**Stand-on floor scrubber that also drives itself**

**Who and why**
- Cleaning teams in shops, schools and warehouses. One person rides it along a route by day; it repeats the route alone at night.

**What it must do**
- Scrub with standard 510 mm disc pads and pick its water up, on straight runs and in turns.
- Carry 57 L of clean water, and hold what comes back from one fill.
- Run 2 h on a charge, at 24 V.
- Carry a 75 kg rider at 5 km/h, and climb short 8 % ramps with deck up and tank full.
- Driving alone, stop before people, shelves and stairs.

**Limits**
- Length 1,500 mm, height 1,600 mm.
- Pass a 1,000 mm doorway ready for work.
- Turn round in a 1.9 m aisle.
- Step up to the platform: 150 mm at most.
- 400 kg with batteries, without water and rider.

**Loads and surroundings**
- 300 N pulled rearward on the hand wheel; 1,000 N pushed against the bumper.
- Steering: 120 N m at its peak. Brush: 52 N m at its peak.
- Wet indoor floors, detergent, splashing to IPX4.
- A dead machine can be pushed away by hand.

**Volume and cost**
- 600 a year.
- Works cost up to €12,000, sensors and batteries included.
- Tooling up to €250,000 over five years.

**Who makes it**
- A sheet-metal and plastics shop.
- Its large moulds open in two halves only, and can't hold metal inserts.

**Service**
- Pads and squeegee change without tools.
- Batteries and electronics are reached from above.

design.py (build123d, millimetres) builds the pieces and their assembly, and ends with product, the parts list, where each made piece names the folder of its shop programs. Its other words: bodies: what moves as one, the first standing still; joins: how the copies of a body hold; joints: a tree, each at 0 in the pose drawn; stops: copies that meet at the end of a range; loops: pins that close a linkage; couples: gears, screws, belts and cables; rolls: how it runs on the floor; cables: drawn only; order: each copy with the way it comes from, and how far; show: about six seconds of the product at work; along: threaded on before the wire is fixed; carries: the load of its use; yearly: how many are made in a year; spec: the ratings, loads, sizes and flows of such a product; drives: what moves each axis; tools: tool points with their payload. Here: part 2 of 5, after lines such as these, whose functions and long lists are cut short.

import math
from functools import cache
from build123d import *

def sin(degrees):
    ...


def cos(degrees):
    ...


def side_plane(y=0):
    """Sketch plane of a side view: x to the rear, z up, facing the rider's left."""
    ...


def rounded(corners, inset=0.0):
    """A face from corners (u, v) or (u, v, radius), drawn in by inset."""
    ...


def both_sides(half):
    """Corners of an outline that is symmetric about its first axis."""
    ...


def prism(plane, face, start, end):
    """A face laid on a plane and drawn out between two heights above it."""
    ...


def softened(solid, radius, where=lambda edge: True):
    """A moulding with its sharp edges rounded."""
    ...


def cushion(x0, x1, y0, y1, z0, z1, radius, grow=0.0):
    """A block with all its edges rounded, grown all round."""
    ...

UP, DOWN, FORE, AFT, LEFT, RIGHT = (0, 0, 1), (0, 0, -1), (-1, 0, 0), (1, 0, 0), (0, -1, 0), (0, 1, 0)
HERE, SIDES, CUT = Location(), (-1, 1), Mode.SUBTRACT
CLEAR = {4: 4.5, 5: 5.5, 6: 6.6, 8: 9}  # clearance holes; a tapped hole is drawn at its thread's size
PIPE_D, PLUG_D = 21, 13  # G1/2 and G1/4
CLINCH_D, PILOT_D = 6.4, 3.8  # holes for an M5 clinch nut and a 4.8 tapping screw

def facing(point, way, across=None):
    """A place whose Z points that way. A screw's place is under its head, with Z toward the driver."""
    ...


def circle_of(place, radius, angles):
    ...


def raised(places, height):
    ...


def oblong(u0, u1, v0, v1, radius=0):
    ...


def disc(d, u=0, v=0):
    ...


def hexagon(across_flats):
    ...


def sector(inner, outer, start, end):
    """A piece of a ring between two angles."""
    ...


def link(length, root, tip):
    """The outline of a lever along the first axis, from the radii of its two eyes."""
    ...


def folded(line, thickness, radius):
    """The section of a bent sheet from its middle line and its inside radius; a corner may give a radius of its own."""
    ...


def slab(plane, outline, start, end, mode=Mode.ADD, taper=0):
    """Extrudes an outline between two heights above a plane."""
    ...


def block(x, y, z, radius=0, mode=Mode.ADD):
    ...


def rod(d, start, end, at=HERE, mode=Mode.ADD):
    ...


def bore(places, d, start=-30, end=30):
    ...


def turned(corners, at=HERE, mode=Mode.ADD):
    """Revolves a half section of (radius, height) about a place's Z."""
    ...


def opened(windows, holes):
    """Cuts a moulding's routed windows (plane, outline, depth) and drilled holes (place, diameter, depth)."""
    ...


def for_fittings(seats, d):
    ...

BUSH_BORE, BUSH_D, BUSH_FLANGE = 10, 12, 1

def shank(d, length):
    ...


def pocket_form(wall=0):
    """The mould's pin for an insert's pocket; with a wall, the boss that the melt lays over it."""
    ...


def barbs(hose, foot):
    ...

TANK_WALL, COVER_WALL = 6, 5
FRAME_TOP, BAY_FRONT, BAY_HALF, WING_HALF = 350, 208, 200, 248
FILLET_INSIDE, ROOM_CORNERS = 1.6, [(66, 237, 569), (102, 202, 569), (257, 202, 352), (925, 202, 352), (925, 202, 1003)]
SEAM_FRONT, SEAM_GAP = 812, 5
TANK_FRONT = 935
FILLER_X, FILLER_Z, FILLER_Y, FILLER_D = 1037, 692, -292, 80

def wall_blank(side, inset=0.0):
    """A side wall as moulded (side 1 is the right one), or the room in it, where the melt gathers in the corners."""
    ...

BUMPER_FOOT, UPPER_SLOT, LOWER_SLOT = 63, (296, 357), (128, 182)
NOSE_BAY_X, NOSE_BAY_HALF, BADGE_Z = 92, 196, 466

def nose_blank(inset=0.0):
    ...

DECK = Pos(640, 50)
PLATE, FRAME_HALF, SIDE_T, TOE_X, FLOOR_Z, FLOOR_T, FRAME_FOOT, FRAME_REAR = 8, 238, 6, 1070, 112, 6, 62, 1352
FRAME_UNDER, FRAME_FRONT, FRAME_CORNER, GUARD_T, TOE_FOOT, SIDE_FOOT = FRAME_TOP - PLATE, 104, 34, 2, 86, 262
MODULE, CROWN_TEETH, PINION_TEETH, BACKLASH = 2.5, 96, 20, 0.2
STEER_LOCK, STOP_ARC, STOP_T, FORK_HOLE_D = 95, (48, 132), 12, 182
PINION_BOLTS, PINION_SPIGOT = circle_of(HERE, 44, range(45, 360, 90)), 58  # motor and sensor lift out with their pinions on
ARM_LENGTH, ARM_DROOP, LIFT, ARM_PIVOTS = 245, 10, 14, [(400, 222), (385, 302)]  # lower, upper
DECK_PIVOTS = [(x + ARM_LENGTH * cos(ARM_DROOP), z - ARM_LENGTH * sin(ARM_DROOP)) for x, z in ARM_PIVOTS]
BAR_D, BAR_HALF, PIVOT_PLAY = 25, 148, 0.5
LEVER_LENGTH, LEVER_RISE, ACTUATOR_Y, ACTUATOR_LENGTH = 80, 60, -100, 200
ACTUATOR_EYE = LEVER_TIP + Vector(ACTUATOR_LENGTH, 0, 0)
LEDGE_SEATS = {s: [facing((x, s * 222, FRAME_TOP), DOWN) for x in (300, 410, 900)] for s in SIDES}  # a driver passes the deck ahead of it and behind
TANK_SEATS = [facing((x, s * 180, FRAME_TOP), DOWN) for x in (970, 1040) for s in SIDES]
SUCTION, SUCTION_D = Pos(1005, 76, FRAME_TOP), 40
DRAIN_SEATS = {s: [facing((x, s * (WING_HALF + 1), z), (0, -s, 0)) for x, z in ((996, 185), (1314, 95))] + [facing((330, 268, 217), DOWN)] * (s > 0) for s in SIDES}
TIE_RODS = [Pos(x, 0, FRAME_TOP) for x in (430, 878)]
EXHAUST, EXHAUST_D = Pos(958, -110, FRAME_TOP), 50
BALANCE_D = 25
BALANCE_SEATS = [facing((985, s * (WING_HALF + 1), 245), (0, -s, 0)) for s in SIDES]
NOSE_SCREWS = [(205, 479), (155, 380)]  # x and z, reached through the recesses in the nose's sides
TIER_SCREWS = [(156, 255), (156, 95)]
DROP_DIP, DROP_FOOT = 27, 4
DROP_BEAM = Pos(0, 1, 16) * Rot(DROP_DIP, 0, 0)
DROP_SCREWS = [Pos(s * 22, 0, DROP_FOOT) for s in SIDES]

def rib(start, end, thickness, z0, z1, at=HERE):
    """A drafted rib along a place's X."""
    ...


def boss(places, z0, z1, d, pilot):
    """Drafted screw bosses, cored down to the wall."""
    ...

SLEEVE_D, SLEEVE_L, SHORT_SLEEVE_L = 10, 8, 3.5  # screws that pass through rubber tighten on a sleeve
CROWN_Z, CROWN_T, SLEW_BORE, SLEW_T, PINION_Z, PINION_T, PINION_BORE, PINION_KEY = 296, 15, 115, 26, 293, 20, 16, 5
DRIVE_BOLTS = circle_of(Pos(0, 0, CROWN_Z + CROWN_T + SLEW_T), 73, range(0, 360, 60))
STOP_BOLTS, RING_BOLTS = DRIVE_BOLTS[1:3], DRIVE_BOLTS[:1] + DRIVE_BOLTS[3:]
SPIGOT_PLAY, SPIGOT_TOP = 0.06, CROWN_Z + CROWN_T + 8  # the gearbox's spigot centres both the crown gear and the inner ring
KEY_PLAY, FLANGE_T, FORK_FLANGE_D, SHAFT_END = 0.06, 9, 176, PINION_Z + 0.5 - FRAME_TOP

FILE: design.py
def make_slewing_inner():
    with BuildPart() as ring:
        low, race = CROWN_Z + CROWN_T, FRAME_UNDER - SLEW_T / 2 - 2.5
        turned([(SLEW_BORE / 2, low), (89.8, low), (89.8, race - 6), (95.8, race), (89.8, race + 6), (89.8, low + SLEW_T), (SLEW_BORE / 2, low + SLEW_T)])
        bore(DRIVE_BOLTS, CLEAR[8])
    return ring.part


def make_steering_stop():
    """It lies on the inner ring, under two of the wheel drive's screws."""
    with BuildPart() as stop:
        slab(Plane.XY.offset(STOP_BOLTS[0].position.Z), sector(58, 89, *STOP_ARC), 0, STOP_T)
        bore(STOP_BOLTS, CLEAR[8])
    return stop.part


def gear_outline(teeth):
    """Involute teeth of 20 degrees, with a tooth on the first axis."""
    pitch = MODULE * teeth / 2
    base, tip, root = pitch * cos(20), pitch + MODULE, pitch - 1.25 * MODULE
    involute = lambda r: math.degrees(math.tan(math.acos(min(1, base / r))) - math.acos(min(1, base / r)))
    half = lambda r: 90 / teeth - math.degrees(BACKLASH / 2 / pitch) + involute(pitch) - involute(r)
    at = lambda r, k, side: Vector(r * cos(k * 360 / teeth + side * half(r)), r * sin(k * 360 / teeth + side * half(r)))
    start, edges = max(base, root), []
    for k in range(teeth):
        edges += [Edge.make_three_point_arc(*(at(r, k, side) for r in (start, (start + tip) / 2, tip))) for side in SIDES]
        edges += [Edge.make_line(at(root, k, side), at(start, k, side)) for side in SIDES if start > root]
        edges += [Edge.make_three_point_arc(at(tip, k, -1), at(tip, k, 0), at(tip, k, 1)), Edge.make_line(at(root, k, 1), at(root, k + 1, -1))]
    return Face(Wire(edges))


def keyed(d, key, play=0.0):
    """The section of a bore with its DIN 6885 keyway, or with play that of the shaft and its key."""
    return (disc(d - play) + oblong(0, d / 2 + 0.4 * key + 0.3 - 5 * play, (play - key) / 2, (key - play) / 2)).face()


def make_crown_gear():
    with BuildPart() as gear:
        slab(Plane.XY, gear_outline(CROWN_TEETH), CROWN_Z, CROWN_Z + CROWN_T)
        bore(HERE, SLEW_BORE, CROWN_Z, CROWN_Z + CROWN_T)
        bore(DRIVE_BOLTS, CLEAR[8], -60, 0)
    return gear.part


@cache
def make_pinion():
    with BuildPart() as pinion:
        slab(Plane.XY, gear_outline(PINION_TEETH), 0, PINION_T)
        slab(Plane.XY, keyed(PINION_BORE, PINION_KEY), 0, PINION_T, CUT)
    return pinion.part


def flanged_unit(body):
    """A housing on the round flange that the steering motor and the angle sensor share."""
    with BuildPart() as unit:
        turned([(11.05, 30), (11.05, -PLATE), *shank(PINION_SPIGOT - SPIGOT_PLAY, PLATE)[1:], (52, 0), (52, FLANGE_T), *body, (0, 30)])
        bore(PINION_BOLTS, CLEAR[6])
    return unit.part


def make_steering_gearmotor():
    return flanged_unit([(36, FLANGE_T), (36, 88), (38, 90), (38, 205, 4), (26, 205), (26, 228, 3), (0, 228)])


def make_angle_sensor():
    return flanged_unit([(29, FLANGE_T), (29, 62, 3), (9, 62), (9, 74), (0, 74)])


@cache
def make_pinion_shaft():
    with BuildPart() as shaft:
        shoulder = PINION_Z + PINION_T - FRAME_TOP
        rod(22, shoulder, 29.9)
        slab(Plane.XY, keyed(PINION_BORE, PINION_KEY, KEY_PLAY), SHAFT_END, shoulder)
        bore(HERE, 6, SHAFT_END, SHAFT_END + 16)
    return shaft.part


# ---------------------------------------------------------------- scrub deck, drawn about the brush's axis
PAD_D, PAD_T, PAD_HOLE, DRIVER_T, HUB_Z, HUB_PLATE_T, HUB_TOP, HUB_D = 510, 24, 84, 4, 50, 5, 96, 44
BRUSH_SHAFT, BRUSH_KEY, TROUGH_R = 20, 6, 91
HOUSING_TOP, HOUSING_WALL, DECK_T, DECK_R, CHEEK_Y, MOTOR_FOOT = 115, 4, 8, 205, 80, 12
DECK_TOP = HOUSING_TOP + DECK_T
HOUSING = [(266, 50), (263, 78, 9), (251, 82, 4), (246, 102, 12), (215, HOUSING_TOP, 24), (0, HOUSING_TOP)]
LUG_R, LUG_NECK, LUG_HEAD, LUG_HEIGHT, LUG_SEAT, LUG_TWIST = 60, 10, 20, 12, 13, 24
LUGS = circle_of(Pos(0, 0, HUB_Z), LUG_R, (0, 120, 240))
STUDS = [at for r in (125, 165, 205, 238) for at in circle_of(Pos(0, 0, PAD_T - 2), r, range(10, 360, 20))]
HOUSING_SCREWS = circle_of(facing((0, 0, HOUSING_TOP - HOUSING_WALL), DOWN, AFT), 180, range(0, 360, 90))
MOTOR_BOLTS = [Pos(a * 40, b * 60, DECK_TOP + MOTOR_FOOT) for a in SIDES for b in SIDES]
WATER_INLET = Pos(-TROUGH_R, 0, DECK_TOP)
RING_R, RING_T, GUIDE_FLANGE, GUIDE_BOSS, GUIDE_D, GUIDE_PLAY, GUIDE_ANGLE = 160, 6, 2.8, 3.4, 26, 0.6, 45
GUIDE_R, RING_Z = RING_R - GUIDE_D / 2 - GUIDE_PLAY, DECK_TOP + GUIDE_FLANGE
GUIDES = circle_of(Pos(0, 0, DECK_TOP), GUIDE_R, range(GUIDE_ANGLE, 360, 90))
GUIDE_HEIGHT = 2 * (GUIDE_FLANGE + GUIDE_BOSS)


def make_pad():
    with BuildPart() as pad:
        turned([(PAD_HOLE / 2, PAD_T), (PAD_HOLE / 2, 11), (62, 11), (70, 0), (PAD_D / 2, 0, 3), (PAD_D / 2, PAD_T, 3)])
    return pad.part


def make_pad_lock():
    """Centre lock, whose four fingers snap into the driver."""
    with BuildPart() as lock:
        r, top = PAD_HOLE / 2 - 0.1, PAD_T + DRIVER_T
        turned([(r - 2, 8), (60, 8), (60, 11), (r, 11), (r, top), (r + 0.7, top + 0.6), (r - 0.7, top + 5), (r - 2, top + 5)])
        for angle in (0, 90):
            slab(Rot(0, 0, angle), oblong(-50, 50, -20, 20), 12, top + 5, CUT)
    return lock.part


def make_pad_driver():
    """Its studs grip the pad. The inner wall of its water trough centres it on the hub plate."""
    with BuildPart() as driver:
        floor, rim = PAD_T + DRIVER_T, PAD_D / 2 - 4
        wall = lambda r, top: [(r + 1.7, floor), (r + 1.2, top), (r - 1.2, top), (r - 1.7, floor)]
        turned([(PAD_HOLE / 2, PAD_T), (rim, PAD_T), (rim, PAD_T + 3), (rim - 0.4, 45), (rim - 3.2, 45), (rim - 3.6, floor),
                *wall(TROUGH_R + 13, 60), *wall(TROUGH_R - 13, HUB_Z + HUB_PLATE_T), *wall(LUG_R, HUB_Z), (PAD_HOLE / 2 + 0.1, floor)])
        for angle in range(0, 360, 20):
            rib(TROUGH_R + 13, rim - 2, 2.8, floor, 42, Rot(0, 0, angle))
        boss(LUGS, floor, HUB_Z, 9.6, PILOT_D)
        with Locations(*STUDS):
            Cone(0.8, 2.2, 4)
        for at in circle_of(HERE, TROUGH_R, range(15, 360, 30)):
            turned([(0, PAD_T), (4, PAD_T), (4.2, floor), (0, floor)], at, CUT)
    return driver.part


@cache
def make_driver_lug():
    with BuildPart() as lug:
        neck, head, hole = LUG_NECK / 2, LUG_HEAD / 2, 2.5
        turned([(hole, 0), (neck, 0), (neck, HUB_PLATE_T + 0.5), (head, HUB_PLATE_T + 0.5 + head - neck), (head, LUG_HEIGHT), (hole, LUG_HEIGHT)])
    return lug.part


def make_brush_hub():
    with BuildPart() as hub:
        r = HUB_D / 2
        turned([(0, HUB_Z), (r - 0.8, HUB_Z), (r, HUB_Z + 0.8), (r, HUB_TOP - 0.8), (r - 0.8, HUB_TOP), (0, HUB_TOP)])
        slab(Plane.XY, keyed(BRUSH_SHAFT, BRUSH_KEY), HUB_Z, HUB_TOP, CUT)
    return hub.part


def lug_play(hole):
    """The angle through which a lug moves from the middle of a round hole to its edge."""
    return math.degrees(((hole - LUG_NECK) / 2 - 0.1) / LUG_R)


def make_hub_plate():
    """Three keyholes. The drive presses the lugs to the slots' ends; with the deck raised, their cones sink into the wider seats there."""
    with BuildPart() as plate:
        rod(2 * (TROUGH_R - 15), HUB_Z, HUB_Z + HUB_PLATE_T)
        bore(HERE, HUB_D + 0.2, 0, HUB_TOP)
        for lug in LUGS:
            turn = Pos(0, 0, HUB_Z) * Rot(lug.orientation)
            slab(turn, sector(LUG_R - LUG_NECK / 2 - 0.3, LUG_R + LUG_NECK / 2 + 0.3, lug_play(LUG_SEAT), LUG_TWIST), 0, HUB_PLATE_T, CUT)
            bore(circle_of(turn, LUG_R, [lug_play(LUG_SEAT)]), LUG_SEAT)
            bore(circle_of(turn, LUG_R, [LUG_TWIST]), LUG_HEAD + 1)
    return plate.part


def housing_form(inset, foot):
    """The deck housing as a solid, its skirt carried down to that height."""
    (r0, z0), (r1, z1, _) = HOUSING[:2]
    half = [(r0 + (r0 - r1) * (z0 + 40) / (z1 - z0), -40), *HOUSING[1:-1]]
    section = rounded([*half, *((-c[0], *c[1:]) for c in half[::-1])], inset) & oblong(0, 300, foot, 200)
    return Solid.revolve((Plane.XZ * section).face(), 360, Axis.Z)


HOUSING_HOLES = [(Pos(0, 0, HOUSING_TOP), 50, 6), (Pos(-TROUGH_R, 0, HOUSING_TOP), 24, 6), *((screw, CLEAR[6], 6) for screw in HOUSING_SCREWS)]


def make_deck_housing():
    with BuildPart() as housing:
        add(housing_form(0, HOUSING[0][1]))
        add(housing_form(HOUSING_WALL, 0), mode=CUT)
        opened([], HOUSING_HOLES)
    return housing.part


def make_deck_plate():
    with BuildPart() as plate:
        rod(2 * DECK_R, HOUSING_TOP, DECK_TOP)
        bore(Pos(0, 0, DECK_TOP), 40.4)
        bore(MOTOR_BOLTS, 8)
        bore([*HOUSING_SCREWS, *GUIDES], 6)
        bore(WATER_INLET, PIPE_D)
    return plate.part


@cache
def make_deck_cheek():
    with BuildPart() as cheek:
        slab(side_plane(), rounded([(-45, DECK_TOP), (40, DECK_TOP), (6, 275, 16), (-32, 275, 16)]), -PLATE / 2, PLATE / 2)
        bore([facing((x - DECK.position.X, 0, z), LEFT) for x, z in DECK_PIVOTS], 8)
    return cheek.part


BRUSH_MOTOR = facing((0, 0, 200), AFT)


def make_brush_gearbox():
    with BuildPart() as gearbox:
        block((-52, 52), (-70, 70), (DECK_TOP, DECK_TOP + MOTOR_FOOT), 10)
        turned([(0, HOUSING_TOP), (19.4, HOUSING_TOP), (20, HOUSING_TOP + 0.6), (20, DECK_TOP + 1), (48, DECK_TOP + 1), (48, 250, 12), (0, 250)])
        turned([(0, 0), (44, 0), (44, 58), (51, 58), (51, 68), (0, 68)], BRUSH_MOTOR)
        bore(HERE, 26.1, HOUSING_TOP, 160)
        bore(MOTOR_BOLTS, CLEAR[8], -MOTOR_FOOT, 0)
    return gearbox.part


def make_brush_motor():
    with BuildPart() as motor:
        turned([(0, 68), (50, 68), (50, 215), (48, 217), (50, 219), (50, 248, 8), (18, 248), (16, 254), (0, 254)], BRUSH_MOTOR)
    return motor.part


def make_brush_shaft():
    with BuildPart() as shaft:
        rod(26, HUB_TOP, 159.9)
        slab(Plane.XY, keyed(BRUSH_SHAFT, BRUSH_KEY, KEY_PLAY), HUB_Z + 0.5, HUB_TOP)
        bore(HERE, 8, HUB_Z, HUB_Z + 24)
    return shaft.part


@cache
def make_ring_guide():
    """Two of these, boss to boss, make a grooved guide for the squeegee's ring."""
    with BuildPart() as guide:
        top = GUIDE_FLANGE + GUIDE_BOSS
        turned([(CLEAR[6] / 2, 0), (19.5, 0), (19.5, GUIDE_FLANGE), (GUIDE_D / 2, GUIDE_FLANGE), (GUIDE_D / 2, top - 0.4), (GUIDE_D / 2 - 0.4, top), (CLEAR[6] / 2, top)])
    return guide.part


# ---------------------------------------------------------------- deck lift
ARM_Y = CHEEK_Y + PIVOT_PLAY + BUSH_FLANGE
BAR_THREAD, FORK_W, FORK_SLOT, PIN_HOLE, DECK_FLOAT = 16, 30, PLATE + 1.5, 10.4, 10
ACTUATOR = facing(ACTUATOR_EYE, FORE, UP)
# The actuator's end switches are the deck's two positions. Fully out, it holds the deck 60 up and 7 under the frame.
# Fully in, its pin stands 6 degrees down the slot, and the deck floats from 25 under the floor to 17 above it.
STROKE = 25
STROKE_OUT = round(math.hypot(ACTUATOR_EYE.X - ARM_PIVOTS[0][0] - LEVER_LENGTH * cos(LEVER_RISE + LIFT), LEVER_LENGTH * (sin(LEVER_RISE + LIFT) - sin(LEVER_RISE))) - ACTUATOR_LENGTH + 0.05, 1)


@cache
def make_lift_bar():
    with BuildPart() as bar:
        r = BAR_D / 2
        turned([(0, -BAR_HALF), (r - 0.8, -BAR_HALF), (r, 0.8 - BAR_HALF), (r, BAR_HALF - 0.8), (r - 0.8, BAR_HALF), (0, BAR_HALF)])
        for side in SIDES:
            bore(HERE, 8, side * BAR_HALF, side * (BAR_HALF - BAR_THREAD))
    return bar.part


@cache
def make_lift_arm():
    with BuildPart() as arm:
        slab(Plane.XY, link(ARM_LENGTH, 22, 16), -PLATE / 2, PLATE / 2)
        bore(HERE, BAR_D + 0.4)
        bore(Pos(ARM_LENGTH, 0), BUSH_D)
    return arm.part


def make_lift_lever():
    """The actuator lifts by the slot's end. For work it draws right back, and the deck floats on the floor under its own weight."""
    with BuildPart() as lever:
        for angle in (0, -DECK_FLOAT):
            slab(Rot(0, 0, angle), link(LEVER_LENGTH, 22, 15), -PLATE / 2, PLATE / 2)
        slab(Plane.XY, sector(LEVER_LENGTH - 15, LEVER_LENGTH + 15, -DECK_FLOAT, 0), -PLATE / 2, PLATE / 2)
        slab(Plane.XY, sector(LEVER_LENGTH - PIN_HOLE / 2, LEVER_LENGTH + PIN_HOLE / 2, -DECK_FLOAT, 0), -PLATE / 2, PLATE / 2, CUT)
        bore(circle_of(HERE, LEVER_LENGTH, (0, -DECK_FLOAT)), PIN_HOLE)
        bore(HERE, BAR_D + 0.4)
    return lever.part


def clevis(at, root):
    """A fork about a pin along Y, its root lying that far along Z."""
    way = math.copysign(1, root)
    slab(side_plane(), rounded([(-13, at + root), (13, at + root), (13, at - way * 13, 12), (-13, at - way * 13, 12)]), -FORK_W / 2, FORK_W / 2)
    block((-20, 20), (-FORK_SLOT / 2, FORK_SLOT / 2), (at - way * 20, at + root - way * 6), mode=CUT)
    bore(facing((0, 0, at), RIGHT), 10.1)


def make_actuator_housing():
    with BuildPart() as housing:
        clevis(0, 26)
        block((-21, 21), (-60, 21), (26, 56), 20)
        rod(33, 56, 138)
        turned([(0, 56), (19, 56), (19, 126, 4), (0, 126)], Pos(0, -39))
        bore(HERE, 20.1, 60, 138)
    return housing.part


def make_actuator_rod():
    with BuildPart() as ram:
        clevis(ACTUATOR_LENGTH, -40)
        rod(20, 80, ACTUATOR_LENGTH - 40)
    return ram.part


# ---------------------------------------------------------------- squeegee, drawn trailing straight behind the brush's axis
SWING, SWING_RANGE = 26, 30
SQUEEGEE = DECK * Rot(0, 0, SWING)
# The blades lie on arcs about different centres, so that the suction channel between them closes toward its tips
FRONT_ARC, FRONT_ARC_R, FRONT_WRAP, REAR_ARC, REAR_ARC_R, REAR_WRAP = Pos(-16, 0), 302, 92, Pos(24, 0), 318, 99
SQUEEGEE_Z, BLADE_T, BLADE_TOP, STRAP_T, STRAP_Z, STRAP_THREAD = (38, 58), 3, 57, 1.5, (30, 56), 13
CARRIER_T, CARRIER_HALF, PORT_THREAD, NOZZLE_GAP, ROLLER_T, ROLLER_BORE = 5, 118, 36, 14, 29.6, 10.2
CASTOR_R, BLADE_GIVE, CASTOR_NUT = 17.5, 4, 4  # the castors meet the floor when the blades have given so much; their stems' nuts set it
CARRIER_FOOT = SQUEEGEE_Z[1] + CARRIER_T
BRACKET_Z = RING_Z + RING_T
BRACKET_BOLTS = [Pos(185, y, BRACKET_Z + CARRIER_T) for y in (-34, 0, 34)]
# Four parallel links let the squeegee ride level on its castors, from 6 under the pad's face to 15 above it, and leave the deck's weight to the pad
FLOAT_X, FLOAT_Y, FLOAT_LINK, FLOAT_EYES, FLOAT_CHEEK_R, FLOAT_HEEL, FLOAT_SINK = 275, 38, 90, (14, 42), 12, 22, 4
FLOAT_FALL = BRACKET_Z - CARRIER_FOOT - sum(FLOAT_EYES)
FLOAT_DROOP = math.degrees(math.asin(FLOAT_FALL / FLOAT_LINK))
FLOAT_RISE = round(FLOAT_DROOP + math.degrees(math.asin((FLOAT_EYES[0] - FLOAT_CHEEK_R) / FLOAT_LINK)), 1)  # the front cheeks meet the carrier
FLOAT_PIVOTS = [facing((FLOAT_X, s * FLOAT_Y, BRACKET_Z - eye), (0, s, 0), (cos(FLOAT_DROOP), 0, -sin(FLOAT_DROOP))) for eye in FLOAT_EYES for s in SIDES]
FLOAT_ENDS = [at * Pos(FLOAT_LINK, 0) for at in FLOAT_PIVOTS]
KNOBS = [Pos(300, s * 92, CARRIER_FOOT) for s in SIDES]
CASTORS = [Pos(378, s * 70) * Rot(0, 0, -SWING) for s in SIDES]
CASTOR_AXLE, CASTOR_STEM = facing((10, 0, CASTOR_R + BLADE_GIVE), RIGHT), (51, 76)
PORT = Pos((FRONT_ARC.position.X + FRONT_ARC_R + REAR_ARC.position.X + REAR_ARC_R) / 2, 0, SQUEEGEE_Z[1])
ROLLER_ARM = Pos(0, 0, SQUEEGEE_Z[1] + PLATE)
ROLLER_ARM_SCREWS, ROLLER = circle_of(ROLLER_ARM, 311, (57, 70)), circle_of(ROLLER_ARM, 390, [84])[0]
SCREW_Z, FRONT_SCREWS, REAR_SCREWS, LATCH_ANGLE, NOTCHES = 47, range(-75, 76, 30), (-89, 89), -51, range(-72, 73, 16)
NOTCH_W, NOTCH_H = 8, 6
# Inner radius, thickness, from and to in degrees, bottom and top, holes
BANDS = {"front blade": (FRONT_ARC_R - BLADE_T, BLADE_T, -FRONT_WRAP, FRONT_WRAP, 0, BLADE_TOP, FRONT_SCREWS),
         "front strap": (FRONT_ARC_R - BLADE_T - STRAP_T, STRAP_T, -FRONT_WRAP, FRONT_WRAP, *STRAP_Z, FRONT_SCREWS),
         "rear blade": (REAR_ARC_R, BLADE_T, -REAR_WRAP - 2, REAR_WRAP + 2, 0, BLADE_TOP, REAR_SCREWS),
         "short strap": (REAR_ARC_R + BLADE_T, STRAP_T, -REAR_WRAP, LATCH_ANGLE - 1, *STRAP_Z, REAR_SCREWS[:1]),
         "long strap": (REAR_ARC_R + BLADE_T, STRAP_T, LATCH_ANGLE + 1, REAR_WRAP, *STRAP_Z, (*range(-30, 71, 20), REAR_SCREWS[1]))}


def radial(radius, angles, way=AFT, centre=HERE):
    return [centre * Rot(0, 0, a) * facing((radius, 0, SCREW_Z), way) for a in angles]


STRAP_SEATS = [*radial(FRONT_ARC_R, FRONT_SCREWS, FORE, FRONT_ARC), *radial(REAR_ARC_R, REAR_SCREWS, AFT, REAR_ARC)]


def make_swing_ring():
    """A tongue between the two front guides ends the swing."""
    flank = GUIDE_ANGLE - SWING_RANGE - math.degrees(math.asin(GUIDE_D / 2 / GUIDE_R))
    with BuildPart() as ring:
        rod(2 * DECK_R, RING_Z, RING_Z + RING_T)
        slab(Plane.XY, (disc(2 * RING_R) - sector(136, 170, 180 - flank, 180 + flank)).face(), RING_Z, RING_Z + RING_T, CUT)
        bore(BRACKET_BOLTS, 6)
    return ring.part


def make_swing_bracket():
    with BuildPart() as bracket:
        slab(Plane.XY, rounded(both_sides([(171, 56, 10), (FLOAT_X + FLOAT_CHEEK_R + 2, 50, 6)])), BRACKET_Z, BRACKET_Z + CARRIER_T)
        bore(BRACKET_BOLTS, CLEAR[6])
    return bracket.part


@cache
def make_float_cheek():
    """Two hang from the swing bracket, and two stand on the carrier."""
    with BuildPart() as cheek:
        slab(Plane.XY, (oblong(0, FLOAT_EYES[1], -FLOAT_CHEEK_R, FLOAT_CHEEK_R) + disc(2 * FLOAT_CHEEK_R, FLOAT_EYES[1])).face(), -PLATE, 0)
        bore([Pos(eye, 0) for eye in FLOAT_EYES], 8)
    return cheek.part


@cache
def make_float_link():
    """When the deck is raised, the upper links' heels meet the bracket and the lower links' the carrier, and they take the squeegee along."""
    eye, heel = 11, FLOAT_EYES[0] - FLOAT_HEEL * sin(FLOAT_DROOP + FLOAT_SINK)
    with BuildPart() as arm:
        slab(Plane.XY, link(FLOAT_LINK, eye, eye), 0, PLATE)
        slab(Rot(0, 0, 180), link(FLOAT_HEEL, eye, heel), 0, PLATE)
        bore([HERE, Pos(FLOAT_LINK, 0)], BUSH_D)
    return arm.part


def make_squeegee_carrier():
    with BuildPart() as carrier:
        slab(Plane.XY, rounded(both_sides([(270, CARRIER_HALF, 12), (340, CARRIER_HALF, 30), (396, 84, 16)])), SQUEEGEE_Z[1], CARRIER_FOOT)
        bore(KNOBS, CLEAR[8])
        bore(CASTORS, CLEAR[8], 0, CARRIER_FOOT)
        bore(PORT, 50)
    return carrier.part


def make_squeegee_body():
    # A plate with curved faces for the blades, whose room between them is the suction channel
    with BuildPart() as body:
        front, rear = ([at.position for at in circle_of(centre, r, (-wrap, 0, wrap))] for centre, r, wrap in ((FRONT_ARC, FRONT_ARC_R, FRONT_WRAP), (REAR_ARC, REAR_ARC_R, REAR_WRAP)))
        rim = [Edge.make_three_point_arc(*front), Edge.make_line(front[2], rear[2]), Edge.make_three_point_arc(*rear[::-1]), Edge.make_line(rear[0], front[0])]
        slab(Plane.XY, Face(Wire(rim)), *SQUEEGEE_Z)
        bore(KNOBS, 8)
        bore(PORT, PORT_THREAD)
        bore(ROLLER_ARM_SCREWS, 6)
        bore(STRAP_SEATS, 5, -STRAP_THREAD, 1)
    return body.part


def band(name, notches=()):
    """A strip that is bent round the centre of its arc."""
    inner, thickness, start, end, bottom, top, screws = BANDS[name]
    with BuildPart() as strip:
        slab(Plane.XY, sector(inner, inner + thickness, start, end), bottom, top)
        bore(radial(inner, screws), CLEAR[5])
        for angle in notches:
            slab(Rot(0, 0, angle), oblong(inner - 5, inner + 8, -NOTCH_W / 2, NOTCH_W / 2), 0, NOTCH_H, CUT)
    return strip.part


def make_front_blade():
    return band("front blade", NOTCHES)


def make_front_strap():
    return band("front strap")


def make_rear_blade():
    return band("rear blade")


def make_short_strap():
    return band("short strap")


def make_long_strap():
    return band("long strap")


def make_strap_latch():
    r = REAR_ARC_R + BLADE_T + STRAP_T
    with BuildPart() as latch:
        for start, end in ((-8, -3), (3, 11)):
            slab(Plane.XY, sector(r, r + 1.5, LATCH_ANGLE + start, LATCH_ANGLE + end), 33, 53)
        slab(Plane.XY, sector(r + 1.5, r + 8, LATCH_ANGLE - 6, LATCH_ANGLE - 5), 38, 48)
        slab(Plane.XY, sector(r + 1.5, r + 9, LATCH_ANGLE + 3.5, LATCH_ANGLE + 13), 35, 51)
        for z in (36, 48):
            slab(Plane.XY, sector(r + 4, r + 6, LATCH_ANGLE - 6, LATCH_ANGLE + 4), z, z + 2.5)
    return latch.part

def make_roller_arm():
    with BuildPart() as arm:
        slab(ROLLER_ARM, rounded([(at.position.X, at.position.Y) for at in (*ROLLER_ARM_SCREWS, ROLLER)], -13), -PLATE, 0)
        bore(ROLLER_ARM_SCREWS, CLEAR[6])
        bore(ROLLER, 8)
    return arm.part


def make_guide_roller():
    with BuildPart() as roller:
        turned([(ROLLER_BORE / 2, 0), (28, 0), (32, 4), (32, ROLLER_T - 4), (28, ROLLER_T), (ROLLER_BORE / 2, ROLLER_T)])
    return roller.part


@cache
def make_castor_fork():
    with BuildPart() as fork:
        slab(side_plane(), rounded([(-13, 48), (16, 48), (18, 14, 6), (2, 14, 6)]), -12, 12)
        block((-20, 40), (-9, 9), (0, 44), mode=CUT)
        rod(30, 48, CASTOR_STEM[0])
        rod(8, *CASTOR_STEM)
        rod(6, -10, 10, CASTOR_AXLE)
    return fork.part


@cache
def make_castor_wheel():
    with BuildPart() as wheel:
        turned([(3.05, -8.7), (CASTOR_R, -8.7, 4), (CASTOR_R, 8.7, 4), (3.05, 8.7)], CASTOR_AXLE)
    return wheel.part


# ---------------------------------------------------------------- water line under the left side, drawn along Z from the elbow
OUTLET = facing((330, -268, 217), DOWN, AFT)
LINE_DROP, LINE_BORE, LINE_THREAD = 32, 12, 12
LINE = facing(OUTLET.position - Vector(0, 0, LINE_DROP), AFT, DOWN)
VALVE, STRAINER, SOLENOID, UNION = (21, 100), (100, 215), (215, 262), 16
DOSING_TAIL, DOSING_BODY, DOSING_NIPPLE = LINE * Pos(0, 0, SOLENOID[1]), 20, facing((0, 34, 10), RIGHT)
TAP = facing((0, 0, sum(VALVE) / 2), AFT, UP)
LINE_CLAMP = facing((0, -FRAME_HALF - SIDE_T - OUTLET.position.Y, STRAINER[1] - 13), RIGHT, UP)


def make_outlet_elbow():
    with BuildPart() as elbow:
        rod(PIPE_D, -LINE_DROP - TANK_WALL, 0, facing((0, 0, 0), AFT))
        rod(30, -LINE_DROP, 15, facing((0, 0, 0), AFT))
        rod(28, 0, VALVE[0])
        rod(PIPE_D, 0, VALVE[0] + LINE_THREAD)
        bore(HERE, LINE_BORE, 0, 50)
        bore(facing((0, 0, 0), AFT), LINE_BORE, -50, 6)
    return elbow.part


def ported(span):
    """The bore of a fitting, with a G1/2 socket at each end."""
    bore(HERE, LINE_BORE, *span)
    bore(HERE, PIPE_D, span[0], span[0] + LINE_THREAD + 1)
    bore(HERE, PIPE_D, span[1] - LINE_THREAD - 1, span[1])


def make_union_nut():
    """The line is screwed together on the bench; only this nut turns under the tank."""
    with BuildPart() as nut:
        slab(Plane.XY, hexagon(30), VALVE[0], VALVE[0] + UNION)
        ported(VALVE)
    return nut.part


def make_ball_valve():
    with BuildPart() as valve:
        a, b = VALVE
        turned([(0, a + UNION), (14, a + UNION), (14, a + 18), (21, a + 22), (21, b - 22), (16, b - 18), (16, b), (0, b)])
        rod(20, 0, 25, TAP)
        ported(VALVE)
        bore(TAP, 22.1, -11.05, 11.05)
        bore(TAP, 10.1, 0, 25)
    return valve.part


def make_valve_lever():
    with BuildPart() as handle:
        rod(22, -11, 11, TAP)
        rod(10, 0, 26, TAP)
        slab(TAP, link(34, 11, 7), 25.2, 39)
        bore(HERE, LINE_BORE, *VALVE)
    return handle.part


def make_strainer_head():
    with BuildPart() as head:
        a, b = STRAINER
        rod(PIPE_D, a - LINE_THREAD, b + LINE_THREAD)
        rod(28, a, b)
        turned([(0, -18), (22, -18, 6), (22, 14), (27, 14), (27, 26), (0, 26)], facing((0, 0, 162), AFT))
        bore(HERE, LINE_BORE, a - LINE_THREAD, b + LINE_THREAD)
    return head.part


def make_strainer_bowl():
    with BuildPart() as bowl:
        turned([(20, 26), (23, 26), (21, 53, 8), (0, 53), (0, 50), (18, 50, 5)], facing((0, 0, 162), AFT))
    return bowl.part


def make_solenoid_valve():
    with BuildPart() as valve:
        block((-15, 15), (-15, 15), SOLENOID, 5)
        slab(facing((0, 0, sum(SOLENOID) / 2), LEFT), oblong(-16, 16, -16, 16, 4), -15, -50)
        ported(SOLENOID)
    return valve.part


def make_dosing_tail():
    """The detergent joins the water here, behind the valve, through a check valve in the nipple."""
    with BuildPart() as tail:
        turned([*shank(PIPE_D, LINE_THREAD), *((r, z + DOSING_BODY - 8) for r, z in barbs(16, 8))])
        slab(Plane.XY, hexagon(PIPE_D + 5), 0, DOSING_BODY)
        turned([(0, -30), (6, -30), (6, -10), (2, -10), (2, -4), (2.4, -4), (1.8, 0), (0, 0)], DOSING_NIPPLE)
        bore(HERE, 10, -LINE_THREAD, 60)
        bore(DOSING_NIPPLE, 2, -34, 0)
    return tail.part


def make_line_clamp():
    with BuildPart() as clamp:
        middle = LINE_CLAMP.position.Z
        rod(34, middle - 8, middle + 8)
        rod(14, -LINE_CLAMP.position.Y, 0, LINE_CLAMP)
        bore(HERE, 28, *STRAINER)
        bore(LINE_CLAMP, 6, -9.5, 0)
    return clamp.part


def make_line_lug():
    """Hangs from the side plate and carries the far end of the water line."""
    with BuildPart() as lug:
        x, _, z = (LINE * LINE_CLAMP).position
        slab(side_plane(-FRAME_HALF), rounded([(x - 26, SIDE_FOOT), (x - 14, z - 14, 10), (x + 14, z - 14, 10), (x + 26, SIDE_FOOT)]), 0, SIDE_T)
        bore(LINE * LINE_CLAMP, 7.5)
    return lug.part


@cache
def make_harness_plug():
    with BuildPart() as plug:
        block((-8, 8), (-22, 22), (0, 4), 2)
        for y in (-22, 7):
            block((-8, 8), (y, y + 15), (4, 18), 2)
        bore(HERE, CLEAR[5])
    return plug.part


# ---------------------------------------------------------------- walls of the body
SHEET_T, TRAY_Z, TRAY_X, TRAY_SIDE, BULKHEAD_Z = 3, 700, (370, 826), 102, (590, 790)
TRAY_SEATS = {s: [facing((x, s * BAY_HALF, TRAY_Z + TRAY_SIDE - 12), (0, -s, 0)) for x in (420, 740)] for s in SIDES}
BULKHEAD_SEATS = {s: [facing((250, s * BAY_HALF, z), (0, -s, 0)) for z in (620, 760)] for s in SIDES}
FRONT_SEATS = [facing((BAY_FRONT, s * 174, z), AFT) for s in SIDES for z in (615, 765)]
HINGE, HINGE_HALF, LEAF_T = Vector(105, 0, SEAM_FRONT + SEAM_GAP / 2), 80, 1.5
WALL_HINGE_SEATS = [facing((138, s * 62, SEAM_FRONT), UP) for s in SIDES]
BAND_HINGE_SEATS = [facing((138, s * 30, SEAM_FRONT + SEAM_GAP), DOWN) for s in SIDES]
STAY_Y, STAY_BLOCK = 182, 12
STAY_FOOT = Vector(810, 0, 850)  # a gas spring on each side, so that the hinge isn't twisted
STAY_BLOCK_SEATS = {s: [facing((STAY_FOOT.X, s * BAY_HALF, STAY_FOOT.Z + k * 27), (0, -s, 0)) for k in SIDES] for s in SIDES}
# The props' front screws lie ahead of the electronics tray, and 300 from the threads in the open hood's stay brackets
PROP_T, PROP_REACH, PROP_THREAD = 4, 300, 22
PROP_SEATS = {s: [facing((x, s * BAY_HALF, 820), (0, -s, 0)) for x in (345, 345 + PROP_REACH)] for s in SIDES}
FITTING_D, PLUG_SEAT, LEVEL_SOCKET, EMPTY_SWITCH = 16, 3, 18, facing((355, -WING_HALF, 243), RIGHT)
FILLER = facing((FILLER_X, FILLER_Y, FILLER_Z), LEFT, AFT)
TETHER, TETHER_T, ELBOW_D = Pos(-82, -42), 4, 10
VENTS = {s: facing((1000, s * (WING_HALF + 1), 945), (0, -s, 0)) for s in SIDES}  # air holes under the hood, well above the filler
SIGHT_ENDS = [Vector(1188, WING_HALF + 1, 850), Vector(1265, WING_HALF + 1, 400)]
SIGHT_SEATS = [facing(SIGHT_ENDS[0] * (1 - f) + SIGHT_ENDS[1] * f, LEFT, (SIGHT_ENDS[1] - SIGHT_ENDS[0]) * (1 if f < 1 else -1)) for f in (0, 0.3, 0.65, 1)]


def wall_inserts(side):
    return [*LEDGE_SEATS[side], *TRAY_SEATS[side], *BULKHEAD_SEATS[side], *STAY_BLOCK_SEATS[side], *PROP_SEATS[side], *(SIGHT_SEATS[1:3] if side > 0 else [FILLER * TETHER])]


def wall_holes(side):
    holes = for_fittings([BALANCE_SEATS[side > 0]], BALANCE_D) + for_fittings(DRAIN_SEATS[side], FITTING_D) + [(VENTS[side], 5, 9)]
    if side > 0:
        return holes + for_fittings(SIGHT_SEATS[::3], ELBOW_D)
    return holes + for_fittings([OUTLET], PIPE_D) + for_fittings([EMPTY_SWITCH], FITTING_D)


def wall_windows(side):
    return [(Plane(FILLER).offset(1), disc(FILLER_D), 9)] if side < 0 else []


def moulding(outside, room, windows, holes, seats=(), wall=0):
    """A rotational moulding: its skin, less the room inside and the openings. At each seat the wall is carried unbroken round an insert's pocket."""
    with BuildPart() as piece:
        add(outside)
        add(room - [at * pocket_form(wall) for at in seats] if seats else room, mode=CUT)
        if seats:
            add([at * pocket_form() for at in seats], mode=CUT)
        opened(windows, holes)
    return piece.part


def make_left_wall():
    return moulding(wall_blank(-1), wall_blank(-1, TANK_WALL), wall_windows(-1), wall_holes(-1), wall_inserts(-1), TANK_WALL)


def make_right_wall():
    return moulding(wall_blank(1), wall_blank(1, TANK_WALL), wall_windows(1), wall_holes(1), wall_inserts(1), TANK_WALL)


@cache
def make_drain_boss():
    with BuildPart() as fitting:
        turned([*shank(FITTING_D, TANK_WALL), (10, 0), (10, PLUG_SEAT), (0, PLUG_SEAT)])
        bore(HERE, PLUG_D)
    return fitting.part


@cache
def make_drain_plug():
    with BuildPart() as plug:
        turned([*shank(PLUG_D, TANK_WALL + PLUG_SEAT), (9, 0), (9, 1.5), (0, 1.5)])
        slab(Plane.XY, hexagon(13), 1.5, 7)
    return plug.part


@cache
def make_level_switch():
    with BuildPart() as switch:
        turned([(0, -18), (FITTING_D / 2, -10), (FITTING_D / 2, 0), (13, 0), (13, 3), (8, 3), (8, LEVEL_SOCKET, 2), (0, LEVEL_SOCKET)])
    return switch.part


def make_filler_cap():
    """A rubber plug with four nibs that spring out behind the wall, a bar grip and its tether."""
    with BuildPart() as cap:
        plug = FILLER_D / 2
        turned([(0, -10), (plug - 1.5, -10), (plug + 0.8, -7.6), (plug + 0.8, 0), (55, 0), (55, 6, 1), (51, 6), (51, 9, 1), (47, 9), (46, 14, 2), (32, 14, 2), (27, 0, 6), (0, 0)])
        for angle in range(0, 360, 90):
            nib = rounded([(plug - 2, -9.5), (plug + 2, -7.4), (plug + 0.5, -6.2), (plug - 2, -6.2)])
            revolve((Rot(0, 0, angle) * Plane.XZ.location * nib).face(), Axis.Z, 22)
        slab(Rot(0, 0, 35) * Plane.XZ.location, rounded([(-38, -2), (38, -2), (38, 21, 12), (-38, 21, 12)]), -6, 6)
        slab(Rot(0, 0, math.degrees(math.atan2(TETHER.position.Y, TETHER.position.X))), (link(TETHER.position.length, 50, 17) - disc(90)).face(), 0, TETHER_T)
        bore(TETHER, SLEEVE_D + 0.4)
        bore(circle_of(HERE, 39, range(80, 440, 90)), 4, 12, 15)
    return cap.part


@cache
def make_sight_elbow():
    with BuildPart() as elbow:
        turned([*shank(ELBOW_D, TANK_WALL), (12, 0), (12, 2.5), (8, 2.5), (8, 17, 4), (0, 17)])
        rod(12, 0, 20, facing((0, 0, 9), AFT))
        bore(HERE, 5, -TANK_WALL, 11)
        bore(facing((0, 0, 9), AFT), 5, 0, 20)
    return elbow.part


@cache
def make_sight_clip():
    with BuildPart() as clip:
        turned([*shank(6, 10), (0, 0)])
        block((-6, 6), (-8, 8), (0, 17), 2)
        bore(facing((0, 0, 9), AFT), 10.2)
    return clip.part


# ---------------------------------------------------------------- nose and its sensors
def both_faces(x, half, z, normal):
    """Places on the skin, left and right, with their second axis upright."""
    return [facing((x, s * half, z), way, Vector(UP).cross(way)) for s in SIDES[: 1 + bool(half)] for way in [Vector(normal[0], s * normal[1], normal[2])]]


PORTS = [*both_faces(24.7, 128, 472, (-0.98, 0.15, 0.14)), *both_faces(137, 248.5, 472, (-0.17, 0.97, 0.14))]
EYES = [*both_faces(80, 233.4, 501, (-0.24, 0.96, 0.15)), *both_faces(24.7, 0, 533, (-0.99, 0, 0.17))]
DROPS = [both_faces(54, 356.8, 208, (-0.49, 0.87, 0))[0], both_faces(130, 378.3, 245, (-0.06, 1, 0))[1]]
# These places lie square to the skin. Behind their flanges the optics are tilted down by so many degrees: the depth sensors
# see the floor about 800 out, and the corner drop sensors about 300 beside the bumper, ahead of the rear wheels
DEPTH_DIP, CORNER_DIP = 38, 36
LENTIL = (disc(115, -31) & disc(115, 31)).face()
PORT_SHAPE, EYE_D, DROP_SHAPE = LENTIL.fillet_2d(20, [v for v in LENTIL.vertices() if abs(v.Y) > 40]), 30, oblong(-23, 23, -8, 8, 8)
BOOT_T, BOOT_SQUEEZE = 2.4, 0.5
SCANNERS = [Pos(110, s * 310, LOWER_SLOT[0]) for s in SIDES]
SCANNER_SCREWS = [facing((s * 20, 0, -COVER_WALL), DOWN) for s in SIDES]
LIDAR = Pos(56, -142, UPPER_SLOT[0])
LIDAR_SEATS = [facing((NOSE_BAY_X, LIDAR.position.Y + y, 274), AFT) for y in (-4, 24)]
NOSE_SEATS = [facing((x, s * (NOSE_BAY_HALF + COVER_WALL), z), (0, s, 0)) for s in SIDES for x, z in NOSE_SCREWS]
TIER_SEATS = [facing((x, s * NOSE_BAY_HALF, z), (0, -s, 0)) for s in SIDES for x, z in TIER_SCREWS]
NOSE_LEADS = [facing((NOSE_BAY_X, s * 90, z), AFT) for s in SIDES for z in (440, 258)]
EYE_SEAT, SENSOR_FLANGE, BOOT_END = 1.5, 2.5, -12
BUMPER_SEAMS = [(Plane((196, s * 384, 96), x_dir=(-s, 0, 0), z_dir=(0, s, 0)), oblong(-2.5, 2.5, -27, 27, 2.5), 4.5) for s in SIDES]


def grown(outline, by):
    return Face(outline.outer_wire().offset_2d(by))


# Each sensor's flange stops on a routed rebate, which sets its depth and aim; the lip of its boot holds it from behind
REBATES = [(places, grown(shape, SENSOR_FLANGE + 0.4)) for places, shape in ((PORTS, PORT_SHAPE), (DROPS, DROP_SHAPE))] + [(EYES, disc(35))]
NOSE_WINDOWS = [*((Plane(at).offset(3), shape, 3 + EYE_SEAT) for places, shape in REBATES for at in places),
                *((Plane(at).offset(3), shape, 12) for places, shape in ((PORTS, PORT_SHAPE), (DROPS, DROP_SHAPE)) for at in places), *BUMPER_SEAMS]
NOSE_INSERTS = [*TIER_SEATS, *LIDAR_SEATS]
NOSE_HOLES = [*((at, EYE_D, 12) for at in raised(EYES, 3)), *((at * Pos(0, 0, 90), 28, 44) for at in NOSE_SEATS), *((at, SLEEVE_D + 3, 8) for at in NOSE_SEATS), *((at, 18, 8) for at in NOSE_LEADS),
              *(hole for at in SCANNERS for screw in SCANNER_SCREWS for hole in ((at * screw * Pos(0, 0, LOWER_SLOT[0] - COVER_WALL - BUMPER_FOOT), 14, 8), (at * screw, CLEAR[5], 8)))]


def make_nose():
    return moulding(nose_blank(), nose_blank(COVER_WALL), NOSE_WINDOWS, NOSE_HOLES, NOSE_INSERTS, COVER_WALL)


def boot(window):
    """A rubber sleeve that is squeezed between a sensor and its window, with a lip behind the wall."""
    with BuildPart() as sleeve:
        slab(Plane.XY, grown(window, BOOT_SQUEEZE), -9, -EYE_SEAT)
        slab(Plane.XY, grown(window, 2 * BOOT_SQUEEZE), BOOT_END, -9)
        slab(Plane.XY, grown(window, BOOT_SQUEEZE - BOOT_T), BOOT_END, 0, CUT)
    return sleeve.part


@cache
def make_depth_boot():
    return boot(PORT_SHAPE)


@cache
def make_range_boot():
    return boot(disc(EYE_D))


@cache
def make_drop_boot():
    return boot(DROP_SHAPE)


def sensor_case(window, depth):
    """A case that is plugged to its lead and pushed in from outside. Its boot lies between a flange and a collar."""
    slab(Plane.XY, grown(window, BOOT_SQUEEZE - BOOT_T), -depth, -EYE_SEAT)
    slab(Plane.XY, grown(window, SENSOR_FLANGE), -EYE_SEAT, 0)
    slab(Plane.XY, grown(window, -0.4), BOOT_END - 2, BOOT_END)


@cache
def make_depth_sensor():
    with BuildPart() as sensor:
        sensor_case(PORT_SHAPE, 28)
        slab(Plane.XY, oblong(-21, 21, -35, 35, 21), 0, -15, CUT, taper=12)
        for v in (19, -1):
            turned([(0, -9), (8, -9), (8, 3, 3), (0, 3)], Pos(0, v, -11) * Rot(DEPTH_DIP, 0, 0))
    return sensor.part


@cache
def make_range_sensor():
    with BuildPart() as sensor:
        d = EYE_D + 2 * (BOOT_SQUEEZE - BOOT_T)
        turned([*shank(d, 20)[:3], (d / 2, -EYE_SEAT), (17, -EYE_SEAT), (17, -0.5), (12, -0.5), (10, -9), (0, -9)])
    return sensor.part


@cache
def make_drop_sensor():
    with BuildPart() as sensor:
        sensor_case(DROP_SHAPE, 20)
        bore([Pos(s * 8, -1.5) * Rot(CORNER_DIP, 0, 0) for s in SIDES], 7, -4.5, 6)
    return sensor.part


@cache
def make_front_drop_sensor():
    """Its beam runs along Z."""
    foot = DROP_BEAM.inverse()
    with BuildPart() as sensor:
        slab(foot, oblong(-15, 15, -10, 10, 3), 0, 24)
        block((-20, 20), (-20, 20), (0, 20), mode=CUT)
        slab(foot, oblong(-28, 28, -10, 10, 3), 0, DROP_FOOT)
        bore([Pos(s * 7, 0) for s in SIDES], 9, -2, 0)
        bore([foot * at for at in DROP_SCREWS], CLEAR[5], -DROP_FOOT, 0)
    return sensor.part


@cache
def make_safety_scanner():
    with BuildPart() as scanner:
        turned([(0, 0), (32, 0), (32, 20, 2), (25, 21), (29, 42), (30, 48, 3), (0, 48)])
        bore(SCANNER_SCREWS, 5, -COVER_WALL - 8, 0)
    return scanner.part


def make_lidar_base():
    with BuildPart() as base:
        foot = NOSE_BAY_X - LIDAR.position.X
        block((-28, 28), (-28, 28), (0, 22), 5)
        block((0, foot + SHEET_T), (-14, 34), (0, SHEET_T))
        block((foot, foot + SHEET_T), (-14, 34), (-32, 0))
        bore([LIDAR.inverse() * seat for seat in LIDAR_SEATS], CLEAR[6], -1, 5)
    return base.part


def make_lidar_head():
    with BuildPart() as head:
        turned([(0, 22), (23, 22), (26, 46), (26, 53, 3), (0, 53)])
    return head.part


# ---------------------------------------------------------------- recovery tank, whose back is the rear panel
TANK_HALF, TANK_TOP, TANK_LIP, TANK_BACK, POCKET_X = 244, 953, 1128, (1150, 1172), 1140
TANK_PROFILE = [(TANK_FRONT, FRAME_TOP), (TANK_BACK[0], FRAME_TOP), (TANK_BACK[1], 941), (TANK_LIP, TANK_TOP), (TANK_FRONT, TANK_TOP)]
BACK = Plane((TANK_BACK[0], 0, FRAME_TOP), x_dir=RIGHT, z_dir=(941 - FRAME_TOP, 0, TANK_BACK[0] - TANK_BACK[1]))  # its second axis points up
LATCH_POCKET, MOUTH, GASKET_T, GASKET_GAP, LID_T = 10, (962, 1074, -150, 150), 4, 2.8, 6
LID_Z, DRAIN_D = TANK_TOP + GASKET_GAP, 38
LID = (946, 1090, -195, 195, 20)
LID_SEATS = [Pos(sum(LID[:2]) / 2, s * 174, TANK_TOP) for s in SIDES]
# The level switch stops the machine at z 872, with 48 L. Should it fail, the ball shuts at 877, still under the port's lower edge at 883
BLOWER, FULL_SWITCH = facing((TANK_FRONT, -40, 905), FORE, RIGHT), facing((TANK_FRONT, -180, 872), FORE)
BLOWER_SCREWS, FLOAT_D, PORT_GASKET_D, SOCKET_D = circle_of(HERE, 84, (0, 90, 180)), 44, 68, 50
DRAIN, RISER = Vector(1112, -130, FRAME_TOP), Vector(1182, -192, FRAME_TOP)
HOLDER_SEATS = [facing((POCKET_X, -150, z), AFT) for z in (597, 724, 851)]
KEEPER = Location(BACK) * Pos(0, 512, -LATCH_POCKET)
KEEPER_SCREWS = [Pos(0, s * 17) for s in SIDES]


def sunk(plane, corners, depth, inset):
    """A shallow recess with sides at 45 degrees, or its print on the inner face."""
    return Solid.extrude_taper((plane.offset(2 - inset) * rounded(corners, -2 - inset * (math.sqrt(2) - 1))).face(), plane.z_dir * -(depth + 2), 45)


@cache
def tank_blank(inset=0.0):
    tank = prism(side_plane(), rounded(TANK_PROFILE, inset), inset - TANK_HALF, TANK_HALF - inset)
    # A groove for the blower's exhaust hose, and a cone on which the back comes to rest when the vacuum draws it in
    x, y, _ = EXHAUST.position
    groove = cushion(x - 90, x + 32, y - 32, y + 32, 280, 705, 30, inset)
    cone = Solid.make_cone(50 + inset, 28 + inset, 210 + inset, Plane((TANK_FRONT - 10, 0, 610), z_dir=AFT))
    cone = cone.fillet(12 + inset, cone.faces().sort_by(Axis.X)[-1].edges())
    tank = softened((tank - cushion(POCKET_X, 1300, -400, -128, 556, 890, 6, inset) - groove - cone).solid(), 9 - inset)
    tank -= sunk(BACK, [(-104, 83, 40), (174, 83, 40), (174, 455, 40), (-104, 455, 40)], 5, inset)
    tank = (tank - sunk(BACK, [(-32, 472, 16), (32, 472, 16), (32, 640, 16), (-32, 640, 16)], LATCH_POCKET, inset)).solid()
    return softened(tank, FILLET_INSIDE) if inset else tank


TANK_WINDOWS = [(Plane.XY.offset(TANK_TOP + 1), oblong(*MOUTH, 25), 9)]
TANK_INSERTS = [*TANK_SEATS, *LID_SEATS, *HOLDER_SEATS, *(BLOWER * at for at in BLOWER_SCREWS), *(KEEPER * at for at in KEEPER_SCREWS)]
TANK_HOLES = [(BLOWER, FLOAT_D, 9), (FULL_SWITCH, FITTING_D, 9), (facing(SUCTION.position, DOWN), SOCKET_D, 9), (facing(DRAIN, DOWN), DRAIN_D, 9)]


def make_recovery_tank():
    return moulding(tank_blank(), tank_blank(TANK_WALL), TANK_WINDOWS, TANK_HOLES, TANK_INSERTS, TANK_WALL)


def make_lid_gasket():
    with BuildPart() as gasket:
        slab(Plane.XY, oblong(*LID), TANK_TOP, TANK_TOP + GASKET_T)
        slab(Plane.XY, oblong(*MOUTH, 25), TANK_TOP, TANK_TOP + GASKET_T, CUT)
        bore(LID_SEATS, CLEAR[6])
    return gasket.part


@cache
def make_port_gasket():
    with BuildPart() as gasket:
        rod(PORT_GASKET_D, 0, GASKET_T)
        bore(HERE, FLOAT_D)
    return gasket.part


def make_tank_lid():
    with BuildPart() as lid:
        slab(Plane.XY, oblong(*LID), LID_Z, LID_Z + LID_T)
        bore(LID_SEATS, CLEAR[6])
    return lid.part


STANDPIPE, STANDPIPE_WALL, SOCKET_DEPTH, ELBOW_SOCKET = (6, 545), 2.4, 40, 20


def make_suction_tail():
    """Welded into the tank's floor. It takes the hose's pull, and the standpipe is fused into its socket."""
    with BuildPart() as tail:
        turned([*shank(SOCKET_D, STANDPIPE[0] + SOCKET_DEPTH), (32, 0), (32, 4), *barbs(DRAIN_D, 4)])
        bore(HERE, SUCTION_D, -STANDPIPE[0] - SOCKET_DEPTH, -STANDPIPE[0])
        bore(HERE, DRAIN_D - 6, -STANDPIPE[0], 40)
    return tail.part


def make_inlet_elbow():
    """It throws the waste water against the right wall, away from the float."""
    r, bore_d = SUCTION_D / 2 + 4, SUCTION_D - 2 * STANDPIPE_WALL
    outlet = facing((0, 0, ELBOW_SOCKET), RIGHT)
    with BuildPart() as elbow:
        turned([(0, -ELBOW_SOCKET), (r, -ELBOW_SOCKET), (r, ELBOW_SOCKET + r, 10), (0, ELBOW_SOCKET + r)])
        rod(SUCTION_D + 1, 0, 56, outlet)
        bore(HERE, SUCTION_D, -ELBOW_SOCKET, 0)
        bore(HERE, bore_d + 1, 0, ELBOW_SOCKET + r - 5)
        bore(outlet, bore_d, 0, 56)
    return elbow.part


def make_standpipe():
    with BuildPart() as pipe:
        rod(SUCTION_D, *STANDPIPE)
        bore(HERE, SUCTION_D - 2 * STANDPIPE_WALL, *STANDPIPE)
    return pipe.part


BLOWER_OUTLET = facing((-48, 95, 66), RIGHT)


def make_blower():
    with BuildPart() as blower:
        turned([(19, 30), (19, 5), (24, 5), (24, GASKET_GAP), (PORT_GASKET_D / 2, GASKET_GAP), (PORT_GASKET_D / 2, 0), (72.5, 0), (72.5, 92, 8), (46, 96), (46, 160), (40, 165), (40, 190, 6), (0, 190), (0, 30)])
        for at in BLOWER_SCREWS:
            slab(at, link(1, 16, 15.5) & oblong(-30, 9, -20, 20), 0, 4)
        rod(38, -95, 0, BLOWER_OUTLET)
        bore(BLOWER_OUTLET, 34, -55, 0)
        bore(BLOWER_SCREWS, CLEAR[6], 0, 4)
    return blower.part


# The air passes through wide windows over the ball, and draws it shut only once the water has lifted it near the seat
FLOAT_REACH, FLOAT_FLOOR, FLOAT_SEAT, FLOAT_TOP, DUCT_WALL = 72, -58, 26, 47, 2
FLOAT_CAGE = facing((0, 0, -FLOAT_REACH), (0, -1, 0))


def make_float_cage():
    with BuildPart() as cage:
        neck, face = FLOAT_D / 2 - 0.1, -TANK_WALL - GASKET_GAP
        turned([(neck - 1.2, face), (neck, face), (neck, 0), (neck + 0.55, 0.5), (neck - 0.5, 3.5), (neck - 1.2, 3.5)])
        for angle in (0, 90):
            slab(Rot(0, 0, angle), oblong(-25, 25, -9, 9), face, 4, CUT)
        rod(PORT_GASKET_D + 2, face - 3, face)
        turned([(0, FLOAT_FLOOR - 4), (28, FLOAT_FLOOR - 4), (28, FLOAT_TOP, 3), (0, FLOAT_TOP)], FLOAT_CAGE)
        bore(FLOAT_CAGE, 48, FLOAT_FLOOR, FLOAT_SEAT)
        for angle in (0, 90):
            slab(FLOAT_CAGE * Rot(0, 0, angle), oblong(-30, 30, -14, 14), FLOAT_FLOOR + 4, FLOAT_SEAT, CUT)
        side, low, high = facing((0, 0, 0), FORE, DOWN), FLOAT_SEAT + DUCT_WALL, FLOAT_TOP - DUCT_WALL
        slab(side, rounded([(-face, -23), (32, -23, 4), (32, -5), (47, FLOAT_SEAT), (FLOAT_REACH, FLOAT_SEAT), (FLOAT_REACH, FLOAT_TOP), (30, FLOAT_TOP, 3), (30, 39), (-face, 39, 3)]), -23, 23)
        slab(side, rounded([(14, 0), (31, 0), (45, low), (FLOAT_REACH, low), (FLOAT_REACH, high), (32, high, 2), (32, 37), (14, 37, 4)]), DUCT_WALL - 23, 23 - DUCT_WALL, CUT)
        bore(FLOAT_CAGE, 40, low, high)
        bore(FLOAT_CAGE, 30, FLOAT_SEAT, low)
        bore(HERE, 36, -28, 0)
    return cage.part


def make_float_ball():
    with BuildPart() as ball:
        with Locations(FLOAT_CAGE * Pos(0, 0, FLOAT_FLOOR + FLOAT_D / 2)):
            Sphere(FLOAT_D / 2)
    return ball.part


def make_drain_hose():
    """Corrugated, with a cuff at the tank and a soft, capped end."""
    reach, bend_z, ribs = (RISER - DRAIN).length, -94, 9

    def wall(z0, z1):
        return [(r, z + dz) for z in range(z0, z1, 10) for r, dz in ((20, 0), (22, 3), (22, 7))] + [(20, z1)]

    with BuildPart() as hose:
        turned([(16, bend_z), *wall(bend_z, -44), (23, -42), (23, -9), (18.6, -9), (18.6, -42), (16, -42)])
        turned([(16, bend_z), *wall(bend_z, 216), (22, 218), (22, 505), (23, 505), (23, 522, 4), (0, 522), (0, 515), (16, 515)], Pos(reach, 0))
        bend = Axis((reach / 2, 0, bend_z), LEFT)
        revolve((Pos(0, 0, bend_z) * (disc(40) - disc(32))).face(), bend, 180)
        for k in range(ribs):
            revolve((Pos(0, 0, bend_z) * (disc(44) - disc(36))).face().rotate(bend, (k + 0.25) * 180 / ribs), bend, 90 / ribs)
    return hose.part


def make_hose_clip():
    with BuildPart() as clip:
        rod(47.2, -33, -24)
        block((-31, -23), (-10, 10), (-34, -23), 2)
        bore(HERE, 45.6, -40, 0)
    return clip.part


HOLDER_T = 2


def make_hose_holder():
    with BuildPart() as holder:
        foot, web, back = POCKET_X + HOLDER_T / 2, RISER.Y + 26, RISER.X + 26
        slab(Plane.XY, folded([(foot, -138), (foot, web), (back, web, 24), (back, -224)], HOLDER_T, HOLDER_T), 568, 880)
        bore(HOLDER_SEATS, CLEAR[6], -1, 5)
    return holder.part


# ---------------------------------------------------------------- batteries and electronics
BATTERY, TRAY_WALL, TRAY_H, TRAY_DRAFT, BAR_T = (260, 180, 275), 3.5, 70, 3, 8
BATTERY_Z = FRAME_TOP + TRAY_WALL
BATTERIES = [Pos(x, s * 96, BATTERY_Z) * Rot(0, 0, 90 + 90 * s) for x in (522, 786) for s in SIDES]
TERMINALS, TERMINAL_THREAD = [Pos(s * 100, s * 52, BATTERY[2] + 10) for s in SIDES], 15  # minus, plus
LUG_WAYS = [(-15, -60), (-60, 40), (120, 45), (-60, 120)]  # degrees at which the cables leave each battery's minus and plus
BATTERY_LUGS = [Pos((at * pole).position) * Rot(0, 0, way) for at, ways in zip(BATTERIES, LUG_WAYS) for pole, way in zip(TERMINALS, ways)]
BAR_TOP, TIE_LENGTH = BATTERY_Z + BATTERY[2] + BAR_T, 320
TRAY_HOLES = [(at * Pos(0, 0, TRAY_WALL), 10, 6) for at in TIE_RODS]


def tray_form(inset, height):
    """The battery tray as a solid of that height."""
    form = Solid.extrude_taper((Plane.XY.offset(FRAME_TOP + inset) * rounded(both_sides([(384, 194, 16), (924, 194, 16)]), inset * 0.95)).face(), (0, 0, height - inset), -TRAY_DRAFT)
    return form.fillet(7 - inset, form.faces().sort_by(Axis.Z)[0].edges())


def make_battery_tray():
    outside, room = tray_form(0, TRAY_H), tray_form(TRAY_WALL, TRAY_H + 10)
    return moulding(outside, room, [], TRAY_HOLES)


@cache
def make_battery():
    with BuildPart() as battery:
        length, width, height = BATTERY
        block((-length / 2 + 2, length / 2 - 2), (-width / 2 + 2, width / 2 - 2), (0, height - 24), 12)
        block((-length / 2, length / 2), (-width / 2, width / 2), (height - 24, height), 12)
        rod(22, -10, 0, TERMINALS)
        bore(TERMINALS, 8, -TERMINAL_THREAD, 0)
        rod(30, height, height + 9, [Pos(x, 0) for x in (-75, 0, 75)])
    return battery.part
